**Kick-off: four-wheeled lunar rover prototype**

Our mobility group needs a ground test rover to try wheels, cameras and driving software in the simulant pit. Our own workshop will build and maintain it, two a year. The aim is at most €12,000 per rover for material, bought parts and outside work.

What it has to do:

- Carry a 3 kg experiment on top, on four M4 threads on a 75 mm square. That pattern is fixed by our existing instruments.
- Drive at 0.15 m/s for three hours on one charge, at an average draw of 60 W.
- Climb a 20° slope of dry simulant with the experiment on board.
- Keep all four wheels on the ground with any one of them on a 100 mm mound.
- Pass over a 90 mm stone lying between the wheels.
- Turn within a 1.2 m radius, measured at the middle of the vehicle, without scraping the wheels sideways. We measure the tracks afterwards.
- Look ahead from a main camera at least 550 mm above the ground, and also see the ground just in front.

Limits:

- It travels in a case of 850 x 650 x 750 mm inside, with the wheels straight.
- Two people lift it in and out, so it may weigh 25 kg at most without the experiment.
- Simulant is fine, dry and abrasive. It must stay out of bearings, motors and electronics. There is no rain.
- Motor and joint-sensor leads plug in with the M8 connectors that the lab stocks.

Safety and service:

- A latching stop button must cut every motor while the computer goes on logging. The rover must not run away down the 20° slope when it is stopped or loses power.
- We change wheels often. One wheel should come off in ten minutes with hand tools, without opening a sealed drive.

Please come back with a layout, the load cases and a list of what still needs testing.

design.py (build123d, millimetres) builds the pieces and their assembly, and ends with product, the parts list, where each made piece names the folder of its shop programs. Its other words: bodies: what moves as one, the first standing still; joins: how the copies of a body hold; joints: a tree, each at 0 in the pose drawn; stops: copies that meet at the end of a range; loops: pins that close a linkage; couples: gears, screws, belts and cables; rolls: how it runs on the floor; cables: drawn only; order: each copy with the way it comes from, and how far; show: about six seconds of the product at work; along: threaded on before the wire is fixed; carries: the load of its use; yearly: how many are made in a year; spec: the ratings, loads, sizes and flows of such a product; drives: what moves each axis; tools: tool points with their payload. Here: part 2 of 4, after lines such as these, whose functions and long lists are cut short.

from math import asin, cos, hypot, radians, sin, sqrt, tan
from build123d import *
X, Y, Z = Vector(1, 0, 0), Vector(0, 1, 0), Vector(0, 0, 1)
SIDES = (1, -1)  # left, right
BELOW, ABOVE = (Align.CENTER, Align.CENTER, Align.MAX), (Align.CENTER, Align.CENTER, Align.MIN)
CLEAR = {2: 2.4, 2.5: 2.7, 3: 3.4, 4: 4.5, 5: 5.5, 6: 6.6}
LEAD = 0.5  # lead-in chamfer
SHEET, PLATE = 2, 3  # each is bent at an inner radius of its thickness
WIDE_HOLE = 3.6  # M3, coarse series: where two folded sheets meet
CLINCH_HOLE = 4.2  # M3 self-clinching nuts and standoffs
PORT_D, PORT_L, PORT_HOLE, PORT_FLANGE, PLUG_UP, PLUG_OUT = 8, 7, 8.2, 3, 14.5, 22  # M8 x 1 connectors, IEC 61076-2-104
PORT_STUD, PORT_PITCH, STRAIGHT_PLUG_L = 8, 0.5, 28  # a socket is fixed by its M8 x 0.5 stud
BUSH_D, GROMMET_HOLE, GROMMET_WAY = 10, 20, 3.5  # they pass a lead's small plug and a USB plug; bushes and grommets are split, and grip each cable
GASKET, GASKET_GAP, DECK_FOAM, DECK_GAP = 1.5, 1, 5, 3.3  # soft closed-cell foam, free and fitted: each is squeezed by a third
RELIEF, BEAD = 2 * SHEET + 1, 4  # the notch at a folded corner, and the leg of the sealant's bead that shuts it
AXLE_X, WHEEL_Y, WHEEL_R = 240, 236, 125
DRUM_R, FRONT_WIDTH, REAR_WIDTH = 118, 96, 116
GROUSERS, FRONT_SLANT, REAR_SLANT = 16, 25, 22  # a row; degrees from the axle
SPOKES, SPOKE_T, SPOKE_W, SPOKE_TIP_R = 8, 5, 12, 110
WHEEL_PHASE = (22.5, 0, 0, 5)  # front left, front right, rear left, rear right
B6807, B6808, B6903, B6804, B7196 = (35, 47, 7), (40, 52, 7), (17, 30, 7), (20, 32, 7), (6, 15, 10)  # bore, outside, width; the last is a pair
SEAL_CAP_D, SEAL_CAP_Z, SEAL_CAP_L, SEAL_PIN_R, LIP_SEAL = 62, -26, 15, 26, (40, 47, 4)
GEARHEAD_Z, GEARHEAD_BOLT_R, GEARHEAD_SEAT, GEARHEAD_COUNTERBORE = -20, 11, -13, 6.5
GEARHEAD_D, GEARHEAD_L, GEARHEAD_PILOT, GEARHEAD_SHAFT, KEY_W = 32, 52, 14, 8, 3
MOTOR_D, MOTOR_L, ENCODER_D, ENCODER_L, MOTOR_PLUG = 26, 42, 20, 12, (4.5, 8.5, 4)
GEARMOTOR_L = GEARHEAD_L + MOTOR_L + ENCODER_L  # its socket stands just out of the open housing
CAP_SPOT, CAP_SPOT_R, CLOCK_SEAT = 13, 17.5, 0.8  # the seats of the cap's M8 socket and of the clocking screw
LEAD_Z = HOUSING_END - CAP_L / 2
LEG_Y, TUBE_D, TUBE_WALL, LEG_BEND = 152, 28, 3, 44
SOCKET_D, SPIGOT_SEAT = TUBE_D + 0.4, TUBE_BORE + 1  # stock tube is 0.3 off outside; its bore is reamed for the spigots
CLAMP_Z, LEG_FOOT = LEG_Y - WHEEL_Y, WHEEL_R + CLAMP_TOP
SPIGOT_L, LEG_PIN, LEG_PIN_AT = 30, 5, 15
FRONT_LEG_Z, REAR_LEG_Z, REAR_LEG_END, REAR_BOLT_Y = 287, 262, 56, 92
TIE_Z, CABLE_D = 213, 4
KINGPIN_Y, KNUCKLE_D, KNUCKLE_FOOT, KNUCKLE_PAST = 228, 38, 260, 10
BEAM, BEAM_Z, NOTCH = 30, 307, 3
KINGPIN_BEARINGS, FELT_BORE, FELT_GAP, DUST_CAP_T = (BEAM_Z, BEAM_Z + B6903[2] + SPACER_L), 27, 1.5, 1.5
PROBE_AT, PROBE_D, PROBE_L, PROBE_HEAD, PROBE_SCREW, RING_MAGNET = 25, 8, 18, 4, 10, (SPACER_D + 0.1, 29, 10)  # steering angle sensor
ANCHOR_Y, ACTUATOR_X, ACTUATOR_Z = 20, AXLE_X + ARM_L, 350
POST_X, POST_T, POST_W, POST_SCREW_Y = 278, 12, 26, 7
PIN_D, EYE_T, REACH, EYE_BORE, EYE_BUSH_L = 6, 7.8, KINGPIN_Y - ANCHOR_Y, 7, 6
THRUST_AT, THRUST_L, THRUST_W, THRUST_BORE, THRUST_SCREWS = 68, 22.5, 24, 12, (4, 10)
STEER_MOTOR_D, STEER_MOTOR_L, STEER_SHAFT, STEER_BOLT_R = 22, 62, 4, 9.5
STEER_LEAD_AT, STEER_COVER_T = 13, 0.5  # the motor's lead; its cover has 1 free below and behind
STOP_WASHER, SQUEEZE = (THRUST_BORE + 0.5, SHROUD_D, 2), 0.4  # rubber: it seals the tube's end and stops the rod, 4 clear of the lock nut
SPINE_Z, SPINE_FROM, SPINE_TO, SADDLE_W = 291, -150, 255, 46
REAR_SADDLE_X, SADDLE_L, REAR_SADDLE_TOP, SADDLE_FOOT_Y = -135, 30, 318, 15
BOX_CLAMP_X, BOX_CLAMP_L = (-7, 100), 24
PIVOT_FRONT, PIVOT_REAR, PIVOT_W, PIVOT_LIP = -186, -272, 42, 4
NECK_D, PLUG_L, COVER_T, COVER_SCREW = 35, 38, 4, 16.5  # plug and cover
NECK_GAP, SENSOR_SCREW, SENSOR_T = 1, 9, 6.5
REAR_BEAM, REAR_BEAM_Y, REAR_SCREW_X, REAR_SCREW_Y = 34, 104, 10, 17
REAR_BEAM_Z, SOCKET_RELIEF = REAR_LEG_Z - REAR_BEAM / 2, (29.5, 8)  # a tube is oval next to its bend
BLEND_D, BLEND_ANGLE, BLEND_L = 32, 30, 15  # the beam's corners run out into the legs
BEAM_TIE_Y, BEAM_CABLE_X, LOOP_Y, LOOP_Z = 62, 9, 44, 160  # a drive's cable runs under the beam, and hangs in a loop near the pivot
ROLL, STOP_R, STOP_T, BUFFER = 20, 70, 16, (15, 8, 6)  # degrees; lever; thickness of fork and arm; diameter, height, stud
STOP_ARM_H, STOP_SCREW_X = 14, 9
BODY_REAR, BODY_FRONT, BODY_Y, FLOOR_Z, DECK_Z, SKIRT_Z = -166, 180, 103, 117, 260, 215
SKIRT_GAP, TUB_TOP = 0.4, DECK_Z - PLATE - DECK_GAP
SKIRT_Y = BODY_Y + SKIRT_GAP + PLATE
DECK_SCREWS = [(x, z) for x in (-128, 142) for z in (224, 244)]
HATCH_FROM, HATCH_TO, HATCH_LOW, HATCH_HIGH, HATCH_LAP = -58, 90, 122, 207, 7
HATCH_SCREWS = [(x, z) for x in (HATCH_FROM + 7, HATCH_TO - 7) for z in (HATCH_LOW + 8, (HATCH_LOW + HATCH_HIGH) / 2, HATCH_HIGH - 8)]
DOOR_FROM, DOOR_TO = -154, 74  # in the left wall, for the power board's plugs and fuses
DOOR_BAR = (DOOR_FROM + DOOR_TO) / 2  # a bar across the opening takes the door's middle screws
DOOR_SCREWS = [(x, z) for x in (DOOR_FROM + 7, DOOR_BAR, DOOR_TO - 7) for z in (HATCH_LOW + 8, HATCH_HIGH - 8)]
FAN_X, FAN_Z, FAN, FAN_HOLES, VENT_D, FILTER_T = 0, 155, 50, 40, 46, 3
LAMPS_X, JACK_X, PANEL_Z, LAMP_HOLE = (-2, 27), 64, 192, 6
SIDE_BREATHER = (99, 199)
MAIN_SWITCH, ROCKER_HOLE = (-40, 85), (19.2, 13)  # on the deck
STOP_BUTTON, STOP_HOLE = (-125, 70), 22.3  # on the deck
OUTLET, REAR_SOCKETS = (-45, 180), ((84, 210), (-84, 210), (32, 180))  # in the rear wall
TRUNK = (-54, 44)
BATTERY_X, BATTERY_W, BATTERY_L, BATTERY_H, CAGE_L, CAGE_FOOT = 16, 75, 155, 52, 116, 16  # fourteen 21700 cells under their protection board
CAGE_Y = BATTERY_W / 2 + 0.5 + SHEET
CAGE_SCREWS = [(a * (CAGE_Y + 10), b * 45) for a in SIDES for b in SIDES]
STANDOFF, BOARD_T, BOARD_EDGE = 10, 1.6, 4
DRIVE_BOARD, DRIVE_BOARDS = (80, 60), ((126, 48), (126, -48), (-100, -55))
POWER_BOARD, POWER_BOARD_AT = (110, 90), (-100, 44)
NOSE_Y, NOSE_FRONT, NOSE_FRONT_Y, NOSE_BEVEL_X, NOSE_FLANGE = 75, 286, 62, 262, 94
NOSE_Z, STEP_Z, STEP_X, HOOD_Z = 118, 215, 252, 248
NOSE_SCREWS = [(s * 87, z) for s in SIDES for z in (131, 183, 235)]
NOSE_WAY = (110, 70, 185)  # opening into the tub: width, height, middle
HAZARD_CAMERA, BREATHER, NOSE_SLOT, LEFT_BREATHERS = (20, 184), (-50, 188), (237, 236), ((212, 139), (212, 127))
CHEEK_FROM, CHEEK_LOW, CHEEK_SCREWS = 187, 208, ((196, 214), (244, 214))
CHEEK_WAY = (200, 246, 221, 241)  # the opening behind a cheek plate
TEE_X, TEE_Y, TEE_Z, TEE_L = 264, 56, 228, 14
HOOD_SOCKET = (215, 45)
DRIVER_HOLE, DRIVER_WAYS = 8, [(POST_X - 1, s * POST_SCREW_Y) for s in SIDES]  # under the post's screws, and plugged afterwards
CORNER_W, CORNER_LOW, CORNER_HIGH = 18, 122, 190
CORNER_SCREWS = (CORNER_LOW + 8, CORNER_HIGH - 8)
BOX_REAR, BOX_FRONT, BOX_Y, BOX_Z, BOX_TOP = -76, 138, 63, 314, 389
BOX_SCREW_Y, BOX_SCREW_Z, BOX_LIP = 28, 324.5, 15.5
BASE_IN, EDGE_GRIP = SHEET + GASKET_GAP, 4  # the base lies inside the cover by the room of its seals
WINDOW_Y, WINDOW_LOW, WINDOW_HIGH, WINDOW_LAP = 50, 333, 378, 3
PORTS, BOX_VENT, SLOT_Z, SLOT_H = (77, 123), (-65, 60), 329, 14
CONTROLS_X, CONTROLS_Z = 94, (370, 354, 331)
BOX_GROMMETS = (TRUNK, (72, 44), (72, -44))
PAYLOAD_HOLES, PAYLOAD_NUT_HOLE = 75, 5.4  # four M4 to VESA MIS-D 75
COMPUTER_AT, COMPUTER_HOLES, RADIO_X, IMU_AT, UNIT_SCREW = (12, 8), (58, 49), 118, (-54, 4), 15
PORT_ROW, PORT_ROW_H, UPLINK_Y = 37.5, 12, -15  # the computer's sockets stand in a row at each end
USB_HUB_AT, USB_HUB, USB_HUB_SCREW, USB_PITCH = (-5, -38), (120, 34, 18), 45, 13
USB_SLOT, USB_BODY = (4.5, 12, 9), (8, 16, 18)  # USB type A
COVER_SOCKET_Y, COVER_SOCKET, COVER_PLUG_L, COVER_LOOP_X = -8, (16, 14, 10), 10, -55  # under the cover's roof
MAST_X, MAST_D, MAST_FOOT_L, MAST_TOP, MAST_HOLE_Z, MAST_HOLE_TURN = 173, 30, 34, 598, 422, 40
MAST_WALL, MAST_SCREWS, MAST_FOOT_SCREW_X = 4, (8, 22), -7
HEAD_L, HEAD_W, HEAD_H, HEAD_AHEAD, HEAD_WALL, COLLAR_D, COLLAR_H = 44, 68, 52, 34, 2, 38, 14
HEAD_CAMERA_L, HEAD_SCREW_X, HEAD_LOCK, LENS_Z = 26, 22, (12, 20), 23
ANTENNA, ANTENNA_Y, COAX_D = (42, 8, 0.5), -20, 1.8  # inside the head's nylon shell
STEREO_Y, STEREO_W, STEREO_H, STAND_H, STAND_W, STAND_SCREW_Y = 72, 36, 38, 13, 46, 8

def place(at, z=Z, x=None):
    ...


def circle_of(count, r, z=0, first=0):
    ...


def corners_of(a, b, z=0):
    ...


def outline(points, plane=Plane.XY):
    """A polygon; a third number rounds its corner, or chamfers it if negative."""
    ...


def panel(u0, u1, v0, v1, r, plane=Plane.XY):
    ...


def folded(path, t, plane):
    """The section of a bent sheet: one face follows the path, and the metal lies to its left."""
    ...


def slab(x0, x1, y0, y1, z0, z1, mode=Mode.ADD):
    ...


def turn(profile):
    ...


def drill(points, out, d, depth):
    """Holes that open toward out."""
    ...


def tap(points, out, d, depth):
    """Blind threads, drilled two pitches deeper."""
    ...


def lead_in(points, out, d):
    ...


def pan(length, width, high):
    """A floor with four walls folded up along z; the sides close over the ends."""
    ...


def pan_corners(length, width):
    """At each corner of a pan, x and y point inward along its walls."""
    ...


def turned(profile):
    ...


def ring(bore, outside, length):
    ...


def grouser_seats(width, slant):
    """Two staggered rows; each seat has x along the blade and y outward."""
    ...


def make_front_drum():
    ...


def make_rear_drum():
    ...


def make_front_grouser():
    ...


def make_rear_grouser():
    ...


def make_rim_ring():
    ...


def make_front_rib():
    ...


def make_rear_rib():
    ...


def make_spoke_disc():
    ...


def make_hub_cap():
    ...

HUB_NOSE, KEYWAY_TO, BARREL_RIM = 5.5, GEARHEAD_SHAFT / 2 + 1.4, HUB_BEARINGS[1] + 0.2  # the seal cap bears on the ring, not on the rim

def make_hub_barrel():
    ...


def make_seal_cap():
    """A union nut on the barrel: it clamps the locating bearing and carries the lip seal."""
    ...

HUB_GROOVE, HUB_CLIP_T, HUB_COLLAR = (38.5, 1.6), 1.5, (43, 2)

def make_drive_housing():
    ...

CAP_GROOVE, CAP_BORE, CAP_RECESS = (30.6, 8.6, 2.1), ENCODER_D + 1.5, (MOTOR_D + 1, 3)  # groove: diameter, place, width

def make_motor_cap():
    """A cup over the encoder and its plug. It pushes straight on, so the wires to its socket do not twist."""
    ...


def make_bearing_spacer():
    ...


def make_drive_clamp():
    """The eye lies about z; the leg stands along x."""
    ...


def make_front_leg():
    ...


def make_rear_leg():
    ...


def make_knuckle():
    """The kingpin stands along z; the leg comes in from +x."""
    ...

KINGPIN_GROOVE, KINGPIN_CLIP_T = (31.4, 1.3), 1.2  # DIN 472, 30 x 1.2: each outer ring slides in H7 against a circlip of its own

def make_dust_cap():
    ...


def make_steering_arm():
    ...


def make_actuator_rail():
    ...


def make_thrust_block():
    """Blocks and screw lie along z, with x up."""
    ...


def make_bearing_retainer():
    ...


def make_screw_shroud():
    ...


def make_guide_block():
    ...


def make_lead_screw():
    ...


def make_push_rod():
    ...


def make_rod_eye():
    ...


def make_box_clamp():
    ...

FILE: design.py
def make_rear_beam():
    half = REAR_BEAM / 2
    with BuildPart() as part:
        Box(REAR_BEAM, 2 * REAR_BEAM_Y, REAR_BEAM)
        slab(-half, half, -PIVOT_W / 2 - 0.05, PIVOT_W / 2 + 0.05, SPINE_Z - PIVOT_W / 2 - REAR_LEG_Z, half, Mode.SUBTRACT)
        for s in SIDES:
            wide = BLEND_D / 2 + BLEND_L * tan(radians(BLEND_ANGLE))
            revolve(outline([(BLEND_D / 2, s * REAR_BEAM_Y), (wide, s * REAR_BEAM_Y), (wide, s * (REAR_BEAM_Y - BLEND_L))]), Axis.Y, mode=Mode.SUBTRACT)
            drill([(0, s * REAR_BEAM_Y, 0)], s * Y, SOCKET_D, REAR_BEAM_Y - REAR_LEG_END)
            drill([(0, s * REAR_BEAM_Y, 0)], s * Y, *SOCKET_RELIEF)
            lead_in([(0, s * REAR_BEAM_Y, 0)], s * Y, SOCKET_RELIEF[0])
        slab(-half, half, -STOP_T / 2 - 0.03, STOP_T / 2 + 0.03, -half, NOTCH - half, Mode.SUBTRACT)
        tap([(s * STOP_SCREW_X, 0, NOTCH - half) for s in SIDES], -Z, 6, 13)
        drill(corners_of(REAR_SCREW_X, REAR_SCREW_Y, half), Z, CLEAR[4], REAR_BEAM)
        drill([(0, s * REAR_BOLT_Y, half) for s in SIDES], Z, CLEAR[5], REAR_BEAM)
    return part.part


# ---------------------------------------------------------------- body
BODY_X, BODY_L = (BODY_FRONT + BODY_REAR) / 2, BODY_FRONT - BODY_REAR
TUB_AT = Vector(BODY_X, 0, FLOOR_Z)


def board_holes(size, at=(0, 0)):
    return [(at[0] + x, at[1] + y) for x, y, _ in corners_of(size[0] / 2 - BOARD_EDGE, size[1] / 2 - BOARD_EDGE)]


STANDOFFS = [p for at in DRIVE_BOARDS for p in board_holes(DRIVE_BOARD, at)] + board_holes(POWER_BOARD, POWER_BOARD_AT)
FAN_SCREWS = [(FAN_X + a, FAN_Z + b) for a, b, _ in corners_of(FAN_HOLES / 2, FAN_HOLES / 2)]
OUTLET_SCREWS = [(OUTLET[0] + a, OUTLET[1] + b) for a, b, _ in corners_of(FAN_HOLES / 2, FAN_HOLES / 2)]


def openings(*bars):
    """The openings in a side wall between its upright bars; x and y are the rover's x and z."""
    return [(a + HATCH_LAP, b - HATCH_LAP, HATCH_LOW + HATCH_LAP, HATCH_HIGH - HATCH_LAP, 4) for a, b in zip(bars, bars[1:])]


HATCH_WAYS, DOOR_WAYS = openings(HATCH_FROM + HATCH_LAP, HATCH_TO - HATCH_LAP), openings(DOOR_FROM + HATCH_LAP, DOOR_BAR, DOOR_TO - HATCH_LAP)


def make_tub():
    def pierce(points, out, d):
        drill([Vector(p) - TUB_AT for p in points], out, d, SHEET)

    with BuildPart() as part:
        pan(BODY_L, 2 * BODY_Y, TUB_TOP - FLOOR_Z)
        for s, ways, screws in ((1, DOOR_WAYS, DOOR_SCREWS), (-1, HATCH_WAYS, HATCH_SCREWS)):
            for rear, front, low, high, r in ways:
                extrude(panel(rear - BODY_X, front - BODY_X, low - FLOOR_Z, high - FLOOR_Z, r, Plane.XZ.offset(-s * BODY_Y)), s * SHEET, mode=Mode.SUBTRACT)
            pierce([(x, s * BODY_Y, z) for x, z in DECK_SCREWS + screws], s * Y, CLINCH_HOLE)
        wide, high, middle = NOSE_WAY
        extrude(panel(-wide / 2, wide / 2, middle - high / 2 - FLOOR_Z, middle + high / 2 - FLOOR_Z, 10, Plane.YZ.offset(BODY_L / 2)), -SHEET, mode=Mode.SUBTRACT)
        pierce([(SIDE_BREATHER[0], -BODY_Y, SIDE_BREATHER[1])], -Y, LAMP_HOLE)
        pierce([(BODY_FRONT, y, z) for y, z in NOSE_SCREWS], X, CLINCH_HOLE)
        pierce([(BODY_REAR, *OUTLET)], -X, VENT_D)
        pierce([(BODY_REAR, *p) for p in OUTLET_SCREWS], -X, CLEAR[3])
        pierce([(BODY_REAR, *p) for p in REAR_SOCKETS], -X, PORT_HOLE)
        pierce([(*p, FLOOR_Z) for p in STANDOFFS], -Z, CLINCH_HOLE)
        pierce([(BATTERY_X + x, y, FLOOR_Z) for x, y in CAGE_SCREWS], -Z, WIDE_HOLE)
    return part.part


SADDLE_SCREWS = [(x, s * SADDLE_FOOT_Y) for x in (REAR_SADDLE_X, MAST_X + MAST_FOOT_SCREW_X) for s in SIDES]


def make_deck():
    """Its top lies at z = 0."""
    wide, drop = SKIRT_Y, SKIRT_Z - DECK_Z
    with BuildPart() as part:
        extrude(folded([(wide, drop), (wide, 0), (-wide, 0), (-wide, drop)], PLATE, Plane.YZ.offset(BODY_REAR)), BODY_L)
        drill([(x, wide, z - DECK_Z) for x, z in DECK_SCREWS], Y, WIDE_HOLE, 2 * wide)
        drill(SADDLE_SCREWS, Z, CLEAR[5], PLATE)
        drill([TRUNK], Z, GROMMET_HOLE, PLATE)
        drill([STOP_BUTTON], Z, STOP_HOLE, PLATE)  # IEC 60947-5-1, 22 mm
        with Locations(MAIN_SWITCH):
            Box(*ROCKER_HOLE, PLATE, align=BELOW, mode=Mode.SUBTRACT)
    return part.part


def make_hatch():
    """Its x and y are the rover's x and z."""
    with BuildPart() as part:
        extrude(panel(HATCH_FROM, HATCH_TO, HATCH_LOW, HATCH_HIGH, 8), SHEET)
        drill(HATCH_SCREWS + FAN_SCREWS, -Z, CLEAR[3], SHEET)
        drill([(FAN_X, FAN_Z)], -Z, VENT_D, SHEET)  # 50 mm fan, holes 40
        drill([(x, PANEL_Z) for x in LAMPS_X], -Z, LAMP_HOLE, SHEET)
        drill([(JACK_X, PANEL_Z)], -Z, 8.2, SHEET)
    return part.part


def make_service_door():
    """Its x and y are the rover's x and z."""
    with BuildPart() as part:
        extrude(panel(DOOR_FROM, DOOR_TO, HATCH_LOW, HATCH_HIGH, 8), SHEET)
        drill(DOOR_SCREWS, -Z, CLEAR[3], SHEET)
    return part.part


def make_deck_gasket():
    """It is stuck under the deck, and the tub's rim sinks into it."""
    wide, band = BODY_Y - 0.5, 8
    with BuildPart() as part:
        extrude(panel(BODY_REAR, BODY_FRONT, -wide, wide, 0.5), DECK_FOAM)
        extrude(panel(BODY_REAR + band, BODY_FRONT - band, band - wide, wide - band, 3), DECK_FOAM, mode=Mode.SUBTRACT)
    return part.part


def wall_gasket(rear, front, ways, screws):
    with BuildPart() as part:
        extrude(panel(rear, front, HATCH_LOW, HATCH_HIGH, 8), GASKET)
        for way in ways:
            extrude(panel(*way), GASKET, mode=Mode.SUBTRACT)
        drill(screws, -Z, CLEAR[3], GASKET)
    return part.part


def make_hatch_gasket():
    return wall_gasket(HATCH_FROM, HATCH_TO, HATCH_WAYS, HATCH_SCREWS)


def make_door_gasket():
    return wall_gasket(DOOR_FROM, DOOR_TO, DOOR_WAYS, DOOR_SCREWS)


CAGE_H = BATTERY_H + 2 + SHEET


def make_battery_cage():
    foot, end = CAGE_Y + CAGE_FOOT, BATTERY_L / 2 + 0.5 + SHEET
    with BuildPart() as part:
        extrude(folded([(foot, SHEET), (CAGE_Y, SHEET), (CAGE_Y, CAGE_H), (-CAGE_Y, CAGE_H), (-CAGE_Y, SHEET), (-foot, SHEET)], SHEET, Plane.XZ), CAGE_L / 2, both=True)
        extrude(folded([(end, CAGE_H - 20), (end, CAGE_H), (-end, CAGE_H), (-end, CAGE_H - 20)], SHEET, Plane.YZ), 20, both=True)
        drill(CAGE_SCREWS, -Z, CLINCH_HOLE, SHEET)
    return part.part


def board(size):
    with BuildPart() as part:
        with BuildSketch():
            RectangleRounded(*size, 2)
            with Locations(*board_holes(size)):
                Circle(1.6, mode=Mode.SUBTRACT)
        extrude(amount=BOARD_T)
    return part.part


def make_drive_board():
    return board(DRIVE_BOARD)


def make_power_board():
    return board(POWER_BOARD)


# ---------------------------------------------------------------- nose (in the rover's x and y)
def corner_face(s):
    """The middle of a bevelled corner: x runs along it, y up and z out."""
    a, b = Vector(NOSE_FRONT, s * NOSE_FRONT_Y), Vector(NOSE_BEVEL_X, s * NOSE_Y)
    along = (b - a).normalized() * s
    return place((a + b) / 2, along.cross(Z), along)


def make_nose_wall():
    left = [(NOSE_FRONT, NOSE_FRONT_Y), (NOSE_BEVEL_X, NOSE_Y), (BODY_FRONT + SHEET, NOSE_Y), (BODY_FRONT + SHEET, NOSE_FLANGE)]
    with BuildPart() as part:
        extrude(folded([(x, -y) for x, y in left[::-1]] + left, SHEET, Plane.XY.offset(NOSE_Z)), HOOD_Z - NOSE_Z)
        step = [(STEP_X - 10, HOOD_Z + 1), (STEP_X - 10, HOOD_Z), (STEP_X, HOOD_Z, 2 * SHEET), (STEP_X, STEP_Z), (NOSE_FRONT + 1, STEP_Z), (NOSE_FRONT + 1, HOOD_Z + 1)]
        extrude(outline(step, Plane.XZ), NOSE_FLANGE, both=True, mode=Mode.SUBTRACT)
        drill([(BODY_FRONT, y, z) for y, z in NOSE_SCREWS], -X, WIDE_HOLE, SHEET)
        drill([(NOSE_FRONT, *HAZARD_CAMERA)], X, 30.3, SHEET)
        drill([(NOSE_FRONT, *BREATHER)], X, LAMP_HOLE, SHEET)
        drill([(x, NOSE_Y, z) for x, z in LEFT_BREATHERS], Y, LAMP_HOLE, SHEET)
        extrude(panel(*CHEEK_WAY, 4, Plane.XZ), NOSE_Y, both=True, mode=Mode.SUBTRACT)
        drill([(x, NOSE_Y, z) for x, z in CHEEK_SCREWS], Y, CLINCH_HOLE, 2 * NOSE_Y)
        for s in SIDES:
            with Locations(*[corner_face(s) * Pos(0, z) for z in CORNER_SCREWS]):
                Cylinder(CLINCH_HOLE / 2, SHEET, align=BELOW, mode=Mode.SUBTRACT)
    return part.part


def nose_plan():
    """What lies inside the wall, with a gap for the weld."""
    gap = SHEET + 0.1
    slope = (NOSE_Y - NOSE_FRONT_Y) / (NOSE_FRONT - NOSE_BEVEL_X)
    shift = gap * hypot(1, slope)
    left = [(NOSE_FRONT - gap, NOSE_FRONT_Y + gap * slope - shift, SHEET), (NOSE_BEVEL_X - (shift - gap) / slope, NOSE_Y - gap, SHEET), (BODY_FRONT, NOSE_Y - gap)]
    return outline([(x, -y, *r) for x, y, *r in left[::-1]] + left)


def make_nose_floor():
    with BuildPart() as part:
        extrude(nose_plan(), SHEET)
        drill(DRIVER_WAYS, -Z, DRIVER_HOLE, SHEET)
    return part.part


def make_nose_top():
    with BuildPart() as part:
        extrude(folded([(NOSE_FRONT, STEP_Z), (STEP_X, STEP_Z), (STEP_X, HOOD_Z), (BODY_FRONT, HOOD_Z)], SHEET, Plane.XZ), NOSE_Y, both=True)
        extrude(nose_plan(), HOOD_Z + 1, mode=Mode.INTERSECT)
        drill([(POST_X, s * POST_SCREW_Y, STEP_Z) for s in SIDES], Z, CLEAR[4], SHEET)
        drill([(TEE_X, s * TEE_Y, STEP_Z) for s in SIDES], Z, 12.2, SHEET)
        drill([(HOOD_SOCKET[0], s * HOOD_SOCKET[1], HOOD_Z) for s in SIDES], Z, PORT_HOLE, SHEET)
    return part.part


def make_cheek_plate():
    """Its x and y are the rover's x and z."""
    with BuildPart() as part:
        extrude(panel(CHEEK_FROM, STEP_X, CHEEK_LOW, HOOD_Z, 2 * SHEET), SHEET)
        with BuildSketch(), Locations(NOSE_SLOT):
            SlotOverall(14, 5)
        extrude(amount=SHEET, mode=Mode.SUBTRACT)
        drill(CHEEK_SCREWS, -Z, CLEAR[3], SHEET)
    return part.part


CHEEK_FOAM = 3


def make_cheek_filter():
    """Open-cell foam on the back of a cheek plate; it is a little larger than the opening that it fills."""
    rear, front, low, high = CHEEK_WAY
    with BuildPart() as part:
        extrude(panel(rear - 0.5, front + 0.5, low - 0.5, high + 0.5, 4.5), CHEEK_FOAM)
    return part.part


def make_corner_plate():
    with BuildPart() as part:
        extrude(panel(-CORNER_W / 2, CORNER_W / 2, CORNER_LOW, CORNER_HIGH, 5), SHEET)
        drill([(0, z) for z in CORNER_SCREWS], -Z, CLEAR[3], SHEET)
    return part.part


# ---------------------------------------------------------------- equipment box
BOX_X, BOX_L = (BOX_FRONT + BOX_REAR) / 2, BOX_FRONT - BOX_REAR
BOX_SCREWS = [(s, Vector(BOX_X + s * BOX_L / 2, k * BOX_SCREW_Y, BOX_SCREW_Z)) for s in SIDES for k in SIDES]
BASE_SCREWS = [(x, s * SADDLE_FOOT_Y) for x in BOX_CLAMP_X for s in SIDES]
COMPUTER_POSTS = [(COMPUTER_AT[0] + x, COMPUTER_AT[1] + y) for x, y, _ in corners_of(COMPUTER_HOLES[0] / 2, COMPUTER_HOLES[1] / 2)]
UNIT_SCREWS = [(x, y + s * UNIT_SCREW) for x, y in ((RADIO_X, 0), IMU_AT) for s in SIDES] + [(USB_HUB_AT[0] + s * USB_HUB_SCREW, USB_HUB_AT[1]) for s in SIDES]
BASE_REAR, BASE_FRONT, BASE_Y = BOX_REAR + BASE_IN, BOX_FRONT - BASE_IN, BOX_Y - BASE_IN
PAYLOAD_NUTS = corners_of(PAYLOAD_HOLES / 2, PAYLOAD_HOLES / 2)
COVER_PLACE = place((BOX_X, 0, BOX_TOP), -Z, X)


def make_box_base():
    with BuildPart() as part:
        extrude(folded([(BASE_REAR, BOX_LIP), (BASE_REAR, 0), (BASE_FRONT, 0), (BASE_FRONT, BOX_LIP)], SHEET, Plane.XZ), BASE_Y, both=True)
        for s, at in BOX_SCREWS:
            drill([at - Vector(s * BASE_IN, 0, BOX_Z)], s * X, CLINCH_HOLE, SHEET)
        drill(BASE_SCREWS, -Z, CLEAR[4], SHEET)
        drill(COMPUTER_POSTS, -Z, CLINCH_HOLE, SHEET)  # single-board computer, holes 58 x 49
        drill(UNIT_SCREWS, -Z, CLEAR[3], SHEET)
        drill(BOX_GROMMETS, -Z, GROMMET_HOLE, SHEET)
    return part.part


def make_lip_gasket():
    """It covers the flat of a lip between the two edge seals; its y is the height over the base."""
    with BuildPart() as part:
        with BuildSketch(), Locations((0, SHEET + BOX_LIP / 2)):
            Rectangle(2 * (BASE_Y - EDGE_GRIP), BOX_LIP - 2 * SHEET)
        extrude(amount=GASKET)
        drill([(s * BOX_SCREW_Y, BOX_SCREW_Z - BOX_Z) for s in SIDES], -Z, CLEAR[3], GASKET)
    return part.part


def make_box_cover():
    """Built open side up, so its +y wall is the rover's right."""
    with BuildPart() as part:
        pan(BOX_L, 2 * BOX_Y, BOX_TOP - BOX_Z)
        extrude(panel(-WINDOW_Y, WINDOW_Y, BOX_TOP - WINDOW_HIGH, BOX_TOP - WINDOW_LOW, 4, Plane.YZ.offset(BOX_L / 2)), -SHEET, mode=Mode.SUBTRACT)
        for s, (rear, front) in zip(SIDES, (BOX_VENT, PORTS)):
            middle = BOX_TOP - SLOT_Z
            extrude(panel(rear - BOX_X, front - BOX_X, middle - SLOT_H / 2, middle + SLOT_H / 2, 2, Plane.XZ.offset(s * BOX_Y)), -s * SHEET, mode=Mode.SUBTRACT)
        for s, at in BOX_SCREWS:
            drill([(at.X - BOX_X, at.Y, BOX_TOP - at.Z)], s * X, WIDE_HOLE, SHEET)
        for z, d in zip(CONTROLS_Z, (10, LAMP_HOLE, LAMP_HOLE)):
            drill([(CONTROLS_X - BOX_X, -BOX_Y, BOX_TOP - z)], -Y, d, SHEET)
        drill(PAYLOAD_NUTS, -Z, PAYLOAD_NUT_HOLE, SHEET)
    return part.part


def make_window():
    with BuildPart() as part:
        with BuildSketch():
            RectangleRounded(2 * (WINDOW_Y + WINDOW_LAP), WINDOW_HIGH - WINDOW_LOW + 2 * WINDOW_LAP, 3)
        extrude(amount=SHEET)
    return part.part


# ---------------------------------------------------------------- mast and cameras
MAST_L = MAST_TOP - BOX_Z
MAST_HOLES = [X.rotate(Axis.Z, s * MAST_HOLE_TURN) for s in SIDES]


def make_mast():
    with BuildPart() as part:
        with BuildSketch():
            Circle(MAST_D / 2)
            Circle(MAST_D / 2 - MAST_WALL, mode=Mode.SUBTRACT)
        extrude(amount=MAST_L)
        drill([(0, 0, 0)], -Z, SPIGOT_SEAT, SPIGOT_L + 2)
        drill([(0, MAST_D / 2, z) for z in MAST_SCREWS], Y, CLEAR[4], MAST_D / 2)
        drill([(0, MAST_D / 2, MAST_L - COLLAR_H / 2)], Y, 4, MAST_D)
        for out in MAST_HOLES:
            drill([out * (MAST_D / 2) + Z * (MAST_HOLE_Z - BOX_Z)], out, BUSH_D, MAST_D / 4)
    return part.part


def make_head_shell():
    """The top of the mast is its origin."""
    back, wide = HEAD_AHEAD - HEAD_L, HEAD_W / 2
    with BuildPart() as part:
        extrude(panel(-wide, wide, 0, HEAD_H, 4, Plane.YZ.offset(back)), HEAD_L)
        fillet(part.faces().sort_by(Axis.X)[0].edges(), 2)
        Cylinder(COLLAR_D / 2, COLLAR_H, align=BELOW)
        Cone(COLLAR_D / 2, 10, 9, align=ABOVE)
        extrude(panel(HEAD_WALL - wide, wide - HEAD_WALL, HEAD_WALL, HEAD_H - HEAD_WALL, 1.5, Plane.YZ.offset(back + HEAD_WALL)), HEAD_L, mode=Mode.SUBTRACT)
        drill([(0, 0, -COLLAR_H)], -Z, MAST_D + 0.4, COLLAR_H)
        lead_in([(0, 0, -COLLAR_H)], -Z, MAST_D + 0.4)
        drill([(1, 0, 0)], -Z, 14, HEAD_WALL)
        drill([(0, COLLAR_D / 2, -COLLAR_H / 2)], Y, CLEAR[4], COLLAR_D)
        drill([(HEAD_SCREW_X, wide, HEAD_H / 2)], Y, CLEAR[4], HEAD_W)
        drill([(HEAD_LOCK[0], wide, HEAD_LOCK[1])], Y, CLEAR[3], HEAD_W)
    return part.part


def make_camera_stand():
    with BuildPart() as part:
        with BuildSketch():
            RectangleRounded(BEAM - 4, BEAM, 4)
        extrude(amount=STAND_H - 4)
        with BuildSketch(Plane.XY.offset(STAND_H - 4)):
            RectangleRounded(STAND_W, STAND_W, 3)
        extrude(amount=4)
        drill([(0, s * STAND_SCREW_Y, STAND_H) for s in SIDES], Z, CLEAR[4], STAND_H)
    return part.part


# ---------------------------------------------------------------- standard parts
def hex_socket(z, flats, depth):
    with BuildSketch(Plane.XY.offset(z)) as sketch:
        RegularPolygon(flats / 2, 6, major_radius=False)
    extrude(sketch.sketch, -depth, mode=Mode.SUBTRACT)


def hexagon(z, flats, height):
    with BuildSketch(Plane.XY.offset(z)) as sketch:
        RegularPolygon(flats / 2, 6, major_radius=False)
    extrude(sketch.sketch, height)


def cap_screw(d, length):
    head, key = {2: (3.8, 1.5), 2.5: (4.5, 2), 3: (5.5, 2.5), 4: (7, 3), 5: (8.5, 4), 6: (10, 5)}[d]
    with BuildPart() as part:
        turn([(0, -length), (d / 2, -length, -0.12 * d), (d / 2, 0), (head / 2, 0), (head / 2, d, -0.1 * d), (0, d)])
        hex_socket(d, key, 0.55 * d)
    return part.part


def button_screw(d, length):
    head, key, high = *{3: (5.7, 2), 4: (7.6, 2.5), 5: (9.5, 3), 6: (10.5, 4)}[d], 0.55 * d
    with BuildPart() as part:
        turn([(0, -length), (d / 2, -length, -0.12 * d), (d / 2, 0), (head / 2, 0), (head / 2, 0.15 * high), (0.43 * head, 0.5 * high), (0.62 * key, high), (0, high)])
        hex_socket(high, key, 0.6 * high)
    return part.part


def set_screw(d, length):
    with BuildPart() as part:
        turn([(0, -length), (d / 2, -length, -0.12 * d), (d / 2, 0), (0, 0)])
        hex_socket(0, d / 2, 0.39 * length)
    return part.part


def shoulder_screw():
    with BuildPart() as part:
        turn([(0, -17.5), (2.5, -17.5, -LEAD), (2.5, -8), (PIN_D / 2 - 0.02, -8), (PIN_D / 2 - 0.02, 0), (5, 0), (5, 4.5, -LEAD), (0, 4.5)])
        hex_socket(4.5, 3, 2.5)
    return part.part


def nut(d, flats, height, collar=0):
    with BuildPart() as part:
        hexagon(0, flats, height)
        if collar:
            Cylinder(0.46 * flats, height + collar, align=ABOVE)
        drill([(0, 0, 0)], -Z, d, height + collar)
    return part.part


def dowel(d, length):
    return turned([(0, 0), (d / 2, 0, -d / 10), (d / 2, length, -d / 10), (0, length)])


def clinch_nut():
    return turned([(1.5, -0.9), (CLINCH_HOLE / 2, -0.9), (CLINCH_HOLE / 2, 0), (3.15, 0), (3.15, 1.5), (1.5, 1.5)])


def bearing(bore, outside, width):
    race = round(bore + 0.325 * (outside - bore), 1)
    return ring(bore, race, width), ring(race + 0.4, outside, width)


def circlip(bore, outside, thickness):
    with BuildPart() as part:
        add(ring(bore, outside, thickness))
        slab(0, outside, -1.5, 1.5, 0, thickness, Mode.SUBTRACT)
    return part.part


def blind_clinch_nut():
    """Its knurled collar bites into the sheet."""
    r = PAYLOAD_NUT_HOLE / 2
    return turned([(2, -1.4), (r, -1.4), (r + 0.12, -1.1), (r + 0.12, 0), (4, 0), (4, 3), (r, 3), (r, 9.5), (0, 9.5), (0, 8), (2, 8)])


def vent_plug():
    with BuildPart() as part:
        turn([(0, -4), (2.5, -4, -LEAD), (2.5, 0), (3.5, 0), (3.5, 1.5, -LEAD), (0, 1.5)])
        hex_socket(1.5, 2.5, 2)
    return part.part


def panel_socket():
    with BuildPart() as part:
        turn([(0, -PORT_STUD), (PORT_D / 2, -PORT_STUD), (PORT_D / 2, PORT_FLANGE + PORT_L), (0, PORT_FLANGE + PORT_L)])
        hexagon(0, 11, PORT_FLANGE)
    return part.part


def angled_plug():
    """Its nut seats at z = 0, and its cable leaves along x."""
    with BuildPart() as part:
        turn([(PORT_D / 2, 0), (5, 0), (5, 9.5), (4.5, 9.5), (4.5, PLUG_UP + 4.5, 2), (0, PLUG_UP + 4.5), (0, PORT_L + 1), (PORT_D / 2, PORT_L + 1)])
        with Locations(place((0, 0, PLUG_UP), X)):
            Cone(4.2, 3, PLUG_OUT, align=ABOVE)
    return part.part


def straight_plug():
    """Its nut seats at z = 0."""
    return turned([(PORT_D / 2, 0), (5, 0), (5, 9.5), (4.5, 9.5), (4.5, 20), (3, STRAIGHT_PLUG_L), (0, STRAIGHT_PLUG_L), (0, PORT_L + 1), (PORT_D / 2, PORT_L + 1)])


def grommet(wall, *cables):
    """It has a way for each of two cables, the first on its +y side, and grips them by a tenth."""
    r = GROMMET_HOLE / 2
    with BuildPart() as part:
        turn([(0, -1.5), (r + 0.3, -1.5), (r + 1, 0), (r, 0), (r, wall), (r + 1.5, wall), (r + 1.5, wall + 1.5), (0, wall + 1.5)])
        for s, cable in zip(SIDES, cables):
            drill([(0, s * GROMMET_WAY, wall + 1.5)], Z, 0.9 * cable, wall + 3)
    return part.part


def corner_bead(high):
    """Sealant in a pan's corner: it fills the notch, tooled flush outside, and runs up over the seam."""
    flush = [(0, 0, 2 * SHEET), (RELIEF, 0), (RELIEF, RELIEF), (0, RELIEF)]
    with BuildPart() as part:
        extrude(outline(flush, Plane.XZ), -RELIEF)
        extrude(outline(flush, Plane.YZ), RELIEF, mode=Mode.INTERSECT)
        extrude(outline([(SHEET, SHEET), (SHEET + BEAD, SHEET), (SHEET, SHEET + BEAD)], Plane.XY.offset(RELIEF)), high - RELIEF)
    return part.part


def nose_bead():
    """Sealant round the inside of the nose's mouth, against the tub's front wall."""
    wide, low, high, deep = NOSE_Y - SHEET, NOSE_Z + SHEET, HOOD_Z - SHEET, 2 * SHEET + 2
    with BuildPart() as part:
        slab(BODY_FRONT, BODY_FRONT + deep, -wide, wide, low, high)
        slab(BODY_FRONT, BODY_FRONT + deep, BEAD - wide, wide - BEAD, low + BEAD, high - BEAD, Mode.SUBTRACT)
    return part.part


def key_bead():
    """Sealant in the open end of the hub's keyway, outside the key."""
    with BuildPart() as part:
        slab(0, KEYWAY_TO, -KEY_W / 2, KEY_W / 2, HUB_NOSE - 1, HUB_NOSE)
        drill([(0, 0, HUB_NOSE)], Z, GEARHEAD_SHAFT, 1)
    return part.part


def edge_seal():
    """A sponge U on one side edge of the box's base and its lips; the edge lies at y = 0, and the crown stands out toward +y."""
    def band(out):
        outer, inner = BOX_L / 2 - BASE_IN + out, BOX_L / 2 - BASE_IN - SHEET - out
        front = [(outer, -out, 2 * SHEET + out), (outer, BOX_LIP), (inner, BOX_LIP), (inner, SHEET + out, SHEET - out)]
        return outline(front + [(-x, *rest) for x, *rest in front[::-1]], Plane.XZ.offset(EDGE_GRIP))

    with BuildPart() as part:
        extrude(band(GASKET), -EDGE_GRIP - GASKET)
        extrude(band(0), -EDGE_GRIP, mode=Mode.SUBTRACT)
    return part.part


def cable_bush(cable, wall):
    """It grips its cable by a tenth."""
    r, bore = BUSH_D / 2, 0.45 * cable
    return turned([(bore, -wall - 1.5), (r - 0.2, -wall - 1.5), (r + 0.6, -wall), (r, -wall), (r, 0), (r + 1, 0), (r + 1, 3, 1), (bore, 3)])


def panel_part(hole, length, bezel, high):
    """A round unit that snaps into a panel, whose face is z = 0."""
    r = hole / 2
    return turned([(0, -length), (r - 0.5, -length), (r - 0.5, -SHEET - 2), (r + 0.3, -SHEET), (r, -SHEET), (r, 0), (bezel / 2, 0), (bezel / 2, high, high / 2), (0, high)])


def rocker_switch():
    with BuildPart() as part:
        slab(-10.5, 10.5, -7.5, 7.5, 0, 2)
        slab(-9.5, 9.5, -6.35, 6.35, -11, 0)
        slab(-3.9, 3.9, -2.4, 2.4, -17.1, -11)
        slab(-10, 10, -2, 2, -PLATE - 1.5, -PLATE)
        extrude(outline([(-8.3, 2), (8.3, 2), (8.3, 5.1), (-8.3, 3)], Plane.XZ), 5, both=True)
    return part.part


def cable_tie():
    with BuildPart() as part:
        with BuildSketch():
            Circle(TUBE_D / 2 + 1)
            with Locations((TUBE_D / 2 + CABLE_D / 2 + 1, 0)):
                Circle(CABLE_D / 2 + 1.5)
                Circle(CABLE_D / 2 + 0.2, mode=Mode.SUBTRACT)
            Circle(TUBE_D / 2, mode=Mode.SUBTRACT)
        extrude(amount=2, both=True)
    return part.part


def beam_tie():
    """It lies round the rear beam, whose axis is z; its eye hangs on the -y side."""
    with BuildPart() as part:
        with BuildSketch():
            RectangleRounded(REAR_BEAM + 2, REAR_BEAM + 2, 1)
            with Locations((BEAM_CABLE_X, -REAR_BEAM / 2 - CABLE_D / 2 - 1)):
                Circle(CABLE_D / 2 + 1.5)
                Circle(CABLE_D / 2 + 0.2, mode=Mode.SUBTRACT)
            Rectangle(REAR_BEAM, REAR_BEAM, mode=Mode.SUBTRACT)
        extrude(amount=2, both=True)
    return part.part

# ---------------------------------------------------------------- bought units
def wheel_gearmotor():
    """Case and output, from the gearhead's face."""
    with BuildPart() as case:
        turn([(0, -GEARMOTOR_L), (ENCODER_D / 2, -GEARMOTOR_L, -LEAD), (ENCODER_D / 2, -GEARHEAD_L - MOTOR_L), (MOTOR_D / 2, -GEARHEAD_L - MOTOR_L, -1), (MOTOR_D / 2, -GEARHEAD_L),
              (GEARHEAD_D / 2, -GEARHEAD_L, -1), (GEARHEAD_D / 2, 0, -LEAD), (GEARHEAD_PILOT / 2 - 0.02, 0), (GEARHEAD_PILOT / 2 - 0.02, 2.5), (0, 2.5)])
        drill([(0, 0, 2.5)], Z, GEARHEAD_SHAFT + 0.05, 12.5)
        drill([(0, 0, -7)], Z, 16.1, 3)
        drill(circle_of(4, GEARHEAD_BOLT_R, 0, 45), Z, 3, 6)
        with Locations((0, 0, -GEARMOTOR_L)):  # the socket of motor and encoder
            Box(*MOTOR_PLUG, align=ABOVE, mode=Mode.SUBTRACT)
    with BuildPart() as output:
        turn([(0, -9.95), (8, -9.95), (8, -7.05), (GEARHEAD_SHAFT / 2 - 0.01, -7.05), (GEARHEAD_SHAFT / 2 - 0.01, 26, -LEAD), (0, 26)])
        slab(0, KEYWAY_TO - 0.2, 0.01 - KEY_W / 2, KEY_W / 2 - 0.01, 10.5, 24.5)
    return case.part, output.part


def small_plug(tongue, body):
    """Its shoulder is z = 0, and its tongue points down."""
    with BuildPart() as part:
        Box(*tongue, align=BELOW)
        Box(*body, align=ABOVE)
    return part.part


def steering_gearmotor():
    with BuildPart() as case:
        turn([(0, -STEER_MOTOR_L), (STEER_MOTOR_D / 2, -STEER_MOTOR_L, -1), (STEER_MOTOR_D / 2, 0), (THRUST_BORE / 2 - 0.02, 0), (THRUST_BORE / 2 - 0.02, 2), (0, 2)])
        drill([(0, 0, 2)], Z, STEER_SHAFT + 0.05, 10)
        drill(circle_of(4, STEER_BOLT_R, 0, 45), Z, 2, 4)
    with BuildPart() as output:
        turn([(0, -7.9), (STEER_SHAFT / 2 - 0.01, -7.9), (STEER_SHAFT / 2 - 0.01, 11.5, -0.3), (0, 11.5)])
        slab(1.5, 3, -3, 3, 4, 12, Mode.SUBTRACT)
    return case.part, output.part


def steering_cover():
    """A sleeve shrunk over the motor and a film disc at its rear. The lead is drawn through the hole before it is wired to the motor, and the sleeve's hot-melt lining seals it there."""
    r, end = STEER_MOTOR_D / 2 - 0.01, -STEER_MOTOR_L  # it grips the motor
    with BuildPart() as part:
        turn([(0, end - STEER_COVER_T), (r + STEER_COVER_T, end - STEER_COVER_T), (r + STEER_COVER_T, -1), (r, -1), (r, end), (0, end)])
        drill([(0, r + STEER_COVER_T, STEER_LEAD_AT - THRUST_AT)], Y, 3.2, 2)
    return part.part


def angle_sensor():
    with BuildPart() as part:
        Cylinder(12, SENSOR_T, align=ABOVE)
        Cylinder(PORT_D / 2, COVER_T + PORT_L, align=BELOW)
        drill(circle_of(2, SENSOR_SCREW), -Z, 3, 5)
    return part.part


def kingpin_sensor():
    """Its probe stands up from z = 0, and its flange lies along x."""
    with BuildPart() as part:
        with BuildSketch(), Locations((PROBE_SCREW / 2, 0)):
            SlotCenterToCenter(PROBE_SCREW, PROBE_D + 2)
        extrude(amount=-SHEET)
        Cylinder(PROBE_D / 2 + 1, PROBE_HEAD, align=BELOW)
        Cylinder(PROBE_D / 2, PROBE_L, align=ABOVE)
        drill([(PROBE_SCREW, 0)], Z, CLEAR[3], SHEET)
    return part.part


def square_frame(thickness, screw):
    with BuildPart() as part:
        extrude(panel(-FAN / 2, FAN / 2, -FAN / 2, FAN / 2, 4), thickness)
        drill(corners_of(FAN_HOLES / 2, FAN_HOLES / 2), -Z, screw, thickness)
    return part.part


def fan():
    with BuildPart() as part:
        add(square_frame(10, CLEAR[3]))
        drill([(0, 0, 0)], -Z, VENT_D + 1, 10)
        Cylinder(11, 10, align=ABOVE)
        with Locations((0, 0, 5)), PolarLocations(17, 7):
            Box(15, 9, 1, rotation=(35, 0, 0))
    return part.part


def battery():
    with BuildPart() as part:
        extrude(panel(-BATTERY_W / 2, BATTERY_W / 2, 0, BATTERY_H, 3, Plane.XZ), BATTERY_L / 2, both=True)
    return part.part


def block(length, width, height, holes=(), d=3, depth=6):
    with BuildPart() as part:
        extrude(panel(-length / 2, length / 2, -width / 2, width / 2, 1.5), height)
        if holes:
            drill(holes, -Z, d, depth)
    return part.part


def computer():
    with BuildPart() as part:
        add(block(85, 56, BOARD_T, corners_of(COMPUTER_HOLES[0] / 2, COMPUTER_HOLES[1] / 2), CLEAR[2.5]))
        for s in SIDES:
            slab(s * (PORT_ROW - 4.5), s * (PORT_ROW + 4.5), -26, 26, BOARD_T, PORT_ROW_H)
        with Locations((-PORT_ROW, UPLINK_Y, PORT_ROW_H)):
            Box(*USB_SLOT, align=BELOW, mode=Mode.SUBTRACT)
        slab(-22, 22, -20, 20, BOARD_T, 6)
        with Locations((0, 0, 6)), GridLocations(1, 6, 1, 7):
            Box(44, 2, 10, align=ABOVE)
    return part.part


def usb_hub():
    """From the rear: supply, uplink and seven ports."""
    with BuildPart() as part:
        add(block(*USB_HUB, [(s * USB_HUB_SCREW, 0) for s in SIDES]))
        with Locations((USB_PITCH / 2, 0, USB_HUB[2])), GridLocations(USB_PITCH, 1, 8, 1):
            Box(*USB_SLOT, align=BELOW, mode=Mode.SUBTRACT)
        with Locations((-4 * USB_PITCH, 0, USB_HUB[2])):
            Box(5, 8, 1, align=BELOW, mode=Mode.SUBTRACT)
    return part.part


COVER_TONGUE = (6.5, 11, 7)


def cover_socket():
    """Its mouth is z = 0."""
    with BuildPart() as part:
        Box(*COVER_SOCKET[::-1], align=BELOW)
        Box(*COVER_TONGUE, align=BELOW, mode=Mode.SUBTRACT)
    return part.part


def panel_insert(length):
    """Fills a slot of the box from inside; the wall's outer face is z = 0."""
    with BuildPart() as part:
        extrude(panel(0.1 - length / 2, length / 2 - 0.1, 0.1 - SLOT_H / 2, SLOT_H / 2 - 0.1, 2), -SHEET)
        slab(-length / 2 - 3, length / 2 + 3, -SLOT_H / 2 - 3, SLOT_H / 2 + 3, -SHEET - 2, -SHEET)
    return part.part


def port_panel():
    with BuildPart() as part:
        add(panel_insert(PORTS[1] - PORTS[0]))
        with GridLocations(15, 1, 3, 1):
            Box(12.5, 5, 2.5, align=BELOW, mode=Mode.SUBTRACT)
    return part.part


def lens(at, d, length):
    with Locations(place(at, X)):
        Cylinder(d / 2, length, align=ABOVE)
    drill([Vector(at) + X * length], X, d - 4, 1.5)


def stereo_camera():
    with BuildPart() as part:
        add(block(STEREO_W, STEREO_W, STEREO_H, [(0, s * STAND_SCREW_Y) for s in SIDES], 4, 8))
        lens((STEREO_W / 2, 0, STEREO_H / 2), 16, 6)
    return part.part


HEAD_CAMERA_Y = HEAD_W / 2 - HEAD_WALL - 0.1


def mast_camera():
    with BuildPart() as part:
        extrude(panel(-HEAD_CAMERA_Y, HEAD_CAMERA_Y, HEAD_WALL + 0.2, HEAD_H - HEAD_WALL - 0.2, 2, Plane.YZ.offset(HEAD_AHEAD)), -HEAD_CAMERA_L)
        drill([(HEAD_AHEAD, 0, LENS_Z)], X, 25.4, 5)  # C-mount, 1-32 UN
        for s in SIDES:
            drill([(HEAD_SCREW_X, s * HEAD_CAMERA_Y, HEAD_H / 2)], s * Y, 4, 8)
            drill([(HEAD_LOCK[0], s * HEAD_CAMERA_Y, HEAD_LOCK[1])], s * Y, 3, 6)
    return part.part


def tee_connector():
    """Its stem points down from z = 0; the barrel lies along y."""
    with BuildPart() as part:
        turn([(0, -10), (6, -10), (6, 0), (8, 0), (8, 3), (5.5, 3), (5.5, TEE_Z - STEP_Z), (0, TEE_Z - STEP_Z)])
        with Locations(place((0, 0, TEE_Z - STEP_Z), Y)):
            Cylinder(6.5, TEE_L)
            Cylinder(PORT_D / 2, TEE_L + 2 * PORT_L)
    return part.part


# ---------------------------------------------------------------- places
CORNERS = [(fore, s) for fore in SIDES for s in SIDES]
WHEEL_NAMES = ["front left wheel", "front right wheel", "rear left wheel", "rear right wheel"]
SIDE_NAMES = ["left", "right"]
CENTRES = [Vector(fore * AXLE_X, s * WHEEL_Y, WHEEL_R) for fore, s in CORNERS]
WHEELS = [place(c, Y, Z) * Rot(0, 0, phase) for c, phase in zip(CENTRES, WHEEL_PHASE)]
HUBS = [wheel * Rot(90 - 90 * s, 0, 0) for wheel, (_, s) in zip(WHEELS, CORNERS)]
DRIVES = [place(c, s * Y, Z) for c, (_, s) in zip(CENTRES, CORNERS)]
CLAMPS = [place((fore * AXLE_X, s * LEG_Y, WHEEL_R), Y, Z) for fore, s in CORNERS]
LEGS = [place((fore * AXLE_X, s * LEG_Y, LEG_FOOT), Z, fore * s * Y) for fore, s in CORNERS]
WIDTHS, SLANTS = (FRONT_WIDTH,) * 2 + (REAR_WIDTH,) * 2, (FRONT_SLANT,) * 2 + (REAR_SLANT,) * 2
GROUSER_PLACES = [[wheel * seat for seat in grouser_seats(w, slant)] for wheel, w, slant in zip(WHEELS, WIDTHS, SLANTS)]
RIB_PLACES = [[wheel * Rot(0, 0, k * 360 / SPOKES) * Rot(90, 0, 0) for k in range(SPOKES)] for wheel in WHEELS]
KINGPINS = [Pos(AXLE_X, s * KINGPIN_Y, 0) for s in SIDES]
ACTUATORS = [place((ACTUATOR_X, s * ANCHOR_Y, ACTUATOR_Z), s * Y, Z) for s in SIDES]
PIVOT = place((0, 0, SPINE_Z), X, Z)
HATCH, DOOR = place((0, -BODY_Y - GASKET_GAP, 0), -Y, X), place((0, BODY_Y + GASKET_GAP, 0), -Y, X)
HEAD = Pos(MAST_X, 0, MAST_TOP)
MAST_BUSHES = [place(Vector(MAST_X, 0, MAST_HOLE_Z) + out * (MAST_D / 2), out) for out in MAST_HOLES]
ANTENNA_AT = Vector(MAST_X + HEAD_AHEAD - HEAD_L + HEAD_WALL, ANTENNA_Y, MAST_TOP + HEAD_H / 2)
REAR_WALL = Plane.YZ.offset(BODY_REAR).location
BOARD_Z, FLOOR_TOP, BOX_FLOOR, COMPUTER_Z = FLOOR_Z + STANDOFF, FLOOR_Z + SHEET, BOX_Z + SHEET, BOX_Z + 8
WALL_SCREWS = {1: DECK_SCREWS + DOOR_SCREWS, -1: DECK_SCREWS + HATCH_SCREWS}
CLINCH_PLACES = ([place((x, s * (BODY_Y - SHEET), z), -s * Y) for s in SIDES for x, z in WALL_SCREWS[s]] + [place((BODY_FRONT - SHEET, y, z), -X) for y, z in NOSE_SCREWS])
PROBES = [place((AXLE_X, s * (KINGPIN_Y - PROBE_AT), BEAM_Z), Z, -s * Y) for s in SIDES]
# Sockets and plugs have z along their thread, and x the way that the plug's cable leaves
PANEL_SOCKETS = ([place((BODY_REAR, y, z), -X, way) for (y, z), way in zip(REAR_SOCKETS, (-Z, -Z, -Y))]
                 + [place((HOOD_SOCKET[0], s * HOOD_SOCKET[1], HOOD_Z), Z, s * Y) for s in SIDES])
PLUGS = ([at * Pos(0, 0, PORT_FLANGE) for at in PANEL_SOCKETS] + [place((TEE_X, s * (TEE_Y + k * TEE_L / 2), TEE_Z), s * k * Y, Z) for s in SIDES for k in SIDES]
         + [place((PIVOT_REAR - COVER_T, 0, SPINE_Z), -X, -Z)])
DRIVE_PORTS = [at * place((CAP_SPOT_R, 0, LEAD_Z), X) for at in DRIVES]
USB_PORTS = [Vector(USB_HUB_AT[0] + (k - 4) * USB_PITCH, USB_HUB_AT[1], BOX_FLOOR + USB_HUB[2]) for k in range(9)]  # supply, uplink and seven ports, of which the third is spare
USB_PLUGS = [Vector(COMPUTER_AT[0] - PORT_ROW, COMPUTER_AT[1] + UPLINK_Y, COMPUTER_Z + PORT_ROW_H), *USB_PORTS[1:4], *USB_PORTS[5:]]
COVER_PORT = place((CONTROLS_X - COVER_SOCKET[0] / 2, COVER_SOCKET_Y, BOX_TOP - SHEET - COVER_SOCKET[2] / 2), -X, Z)
FLIP = Rot(180, 0, 0)


def up(z):
    return Pos(0, 0, z)


if __name__ == "__main__":
    front_drum, rear_drum, front_grouser, rear_grouser = make_front_drum(), make_rear_drum(), make_front_grouser(), make_rear_grouser()
    rim_ring, front_rib, rear_rib, spoke_disc, hub_cap = make_rim_ring(), make_front_rib(), make_rear_rib(), make_spoke_disc(), make_hub_cap()
    barrel, seal_cap, housing, motor_cap, spacer = make_hub_barrel(), make_seal_cap(), make_drive_housing(), make_motor_cap(), make_bearing_spacer()
    clamp, front_leg, rear_leg, knuckle, arm = make_drive_clamp(), make_front_leg(), make_rear_leg(), make_knuckle(), make_steering_arm()
    rail, thrust_block, retainer, guide_block = make_actuator_rail(), make_thrust_block(), make_bearing_retainer(), make_guide_block()
    lead_screw, push_rod, rod_eye, box_clamp = make_lead_screw(), make_push_rod(), make_rod_eye(), make_box_clamp()
    drive_board, corner_plate, cheek_plate, stand = make_drive_board(), make_corner_plate(), make_cheek_plate(), make_camera_stand()
    dust_cap, shroud, cheek_filter, lip_gasket = make_dust_cap(), make_screw_shroud(), make_cheek_filter(), make_lip_gasket()
    (wheel_motor, wheel_output), (steer_motor, steer_output) = wheel_gearmotor(), steering_gearmotor()
    inner_6807, outer_6807 = bearing(*B6807)
    inner_6808, outer_6808 = bearing(*B6808)
    inner_6903, outer_6903 = bearing(*B6903)
    inner_6804, outer_6804 = bearing(*B6804)
    inner_7196, outer_7196 = bearing(*B7196)
    cap = {size: cap_screw(*size) for size in [(2, 30), (2.5, 6), (3, 10), (3, 12), (4, 8), (4, 16), (4, 25), (4, 35), (4, 45), (5, 20), (5, 30), (5, 35), (5, 40), (6, 25)]}
    button = {size: button_screw(*size) for size in [(3, 6), (3, 8), (3, 10), (3, 12), (3, 20), (4, 8), (4, 10), (5, 12), (5, 45), (6, 16)]}
    clinch, m3_nut, m8_nut, lamp = clinch_nut(), nut(3, 5.5, 2.4, 1.6), nut(8, 13, 4), panel_part(LAMP_HOLE, 14, 8, 2)
    hub_clip, beam_clip = circlip(HUB_GROOVE[0], HUB_COLLAR[0], HUB_CLIP_T), circlip(26, KINGPIN_GROOVE[0], KINGPIN_CLIP_T)
    lip_seal, o_ring = ring(LIP_SEAL[0] - 0.4, LIP_SEAL[1] + 0.2, LIP_SEAL[2]), Torus((CAP_GROOVE[0] + 1.5) / 2, 0.75)
    socket, plug, drive_plug, probe = panel_socket(), angled_plug(), straight_plug(), kingpin_sensor()
    motor_plug, usb_plug = small_plug(MOTOR_PLUG, MOTOR_PLUG), small_plug(USB_SLOT, USB_BODY)
    tub_bead, cover_bead, side_seal, floor_plug = corner_bead(TUB_TOP - FLOOR_Z), corner_bead(BOX_TOP - BOX_Z - BOX_LIP), edge_seal(), panel_part(DRIVER_HOLE, 5, 11, 1)
    felt_ring, stop_washer, eye_bush = ring(FELT_BORE, KNUCKLE_D - 1, 2), ring(*STOP_WASHER), ring(PIN_D + 0.02, EYE_BORE + 0.04, EYE_BUSH_L)
    buffer = turned([(0, -BUFFER[2]), (2, -BUFFER[2], -LEAD), (2, 0), (BUFFER[0] / 2, 0), (BUFFER[0] / 2, BUFFER[1], LEAD), (0, BUFFER[1])])
    tie, pin, camera, tee, dust_filter = cable_tie(), shoulder_screw(), stereo_camera(), tee_connector(), square_frame(FILTER_T, CLEAR[3])
    standoff, square_tie, clock_screw, grub = ring(3, CLINCH_HOLE, STANDOFF), beam_tie(), set_screw(3, 5), set_screw(3, 3)
    breather = panel_part(LAMP_HOLE, 7, 8, 2.5)
    hub_bead, key_seal, steer_cover = ring(0, 4, 1), key_bead(), steering_cover()
    mast_lens = turned([(0, -4), (12.7, -4), (12.7, 0), (14, 0), (14, 9), (12, 11), (12, 15), (10, 15), (9, 12), (0, 13)])
    hazard_camera = turned([(0, -34), (14, -34), (14, -12), (15, -12), (15, 0), (19, 0), (19, 4, 1.5), (10, 4), (9, 1), (0, 2)])
    stop_button = turned([(0, -40), (10, -40), (10, -12), (11, -12), (11, 0), (14.5, 0), (14.5, 5), (9, 6), (9, 14), (16, 16), (16, 25, 5), (0, 25)])
    jack = turned([(0, -13), (3.25, -13), (3.25, -8), (4, -8), (4, 0), (5, 0), (5, 2), (2.8, 2), (2.8, -7), (0, -7)])

    assembly = Compound(children=[
        Pos(TUB_AT) * make_tub(),  # Tub-1
        up(DECK_Z) * make_deck(),  # Deck-1
        HATCH * make_hatch(),  # Hatch-1
        *[Pos(TUB_AT) * at * tub_bead for at in pan_corners(BODY_L, 2 * BODY_Y)],  # Tub bead
        up(DECK_Z - PLATE - DECK_FOAM) * make_deck_gasket(),  # Deck gasket-1
        HATCH * up(-GASKET) * make_hatch_gasket(),  # Hatch gasket-1
        DOOR * make_door_gasket(),  # Door gasket-1
        *[at * clinch for at in CLINCH_PLACES],  # Tub nut
        *[place((x, s * SKIRT_Y, z), s * Y) * button[3, 8] for s in SIDES for x, z in DECK_SCREWS],  # Deck screw
        *[HATCH * Pos(x, z, SHEET) * button[3, 8] for x, z in HATCH_SCREWS],  # Hatch screw
        DOOR * up(-SHEET) * make_service_door(),  # Service door-1
        *[DOOR * Pos(x, z, -SHEET) * FLIP * button[3, 8] for x, z in DOOR_SCREWS],  # Door screw
        HATCH * Pos(FAN_X, FAN_Z, -FILTER_T) * dust_filter,  # Dust filter-1
        REAR_WALL * Pos(*OUTLET, SHEET) * dust_filter,  # Dust filter-2
        HATCH * Pos(FAN_X, FAN_Z, -FILTER_T - 10) * fan(),  # Fan-1
        *[HATCH * Pos(x, z, SHEET) * button[3, 20] for x, z in FAN_SCREWS],  # Fan screw
        *[HATCH * Pos(x, z, -FILTER_T - 10) * FLIP * m3_nut for x, z in FAN_SCREWS],  # Vent nut
        *[REAR_WALL * Pos(y, z) * FLIP * button[3, 10] for y, z in OUTLET_SCREWS],  # Outlet screw
        *[REAR_WALL * Pos(y, z, SHEET + FILTER_T) * m3_nut for y, z in OUTLET_SCREWS],  # Vent nut
        *[HATCH * Pos(x, PANEL_Z, SHEET) * lamp for x in LAMPS_X],  # Lamp
        HATCH * Pos(JACK_X, PANEL_Z, SHEET) * jack,  # Charge socket-1
        HATCH * Pos(JACK_X, PANEL_Z) * FLIP * m8_nut,  # Socket nut-1
        Pos(*MAIN_SWITCH, DECK_Z) * rocker_switch(),  # Main switch-1
        Pos(*STOP_BUTTON, DECK_Z) * stop_button,  # Stop button-1
        Pos(*STOP_BUTTON, DECK_Z - PLATE) * FLIP * ring(22, 29, 6),  # Stop button nut-1
        *[at * socket for at in PANEL_SOCKETS],  # Panel socket
        *[at * up(-SHEET) * FLIP * m8_nut for at in PANEL_SOCKETS],  # Panel nut
        *[at * plug for at in PLUGS],  # Plug
        Pos(*TRUNK, DECK_Z - PLATE) * grommet(PLATE, 5, 3),  # Deck grommet-1
        *[Pos(x, y, FLOOR_Z) * standoff for x, y in STANDOFFS],  # Standoff
        *[Pos(x, y, BOARD_Z) * drive_board for x, y in DRIVE_BOARDS],  # Drive board
        Pos(*POWER_BOARD_AT, BOARD_Z) * make_power_board(),  # Power board-1
        *[Pos(x, y, BOARD_Z + BOARD_T) * button[3, 6] for x, y in STANDOFFS],  # Board screw
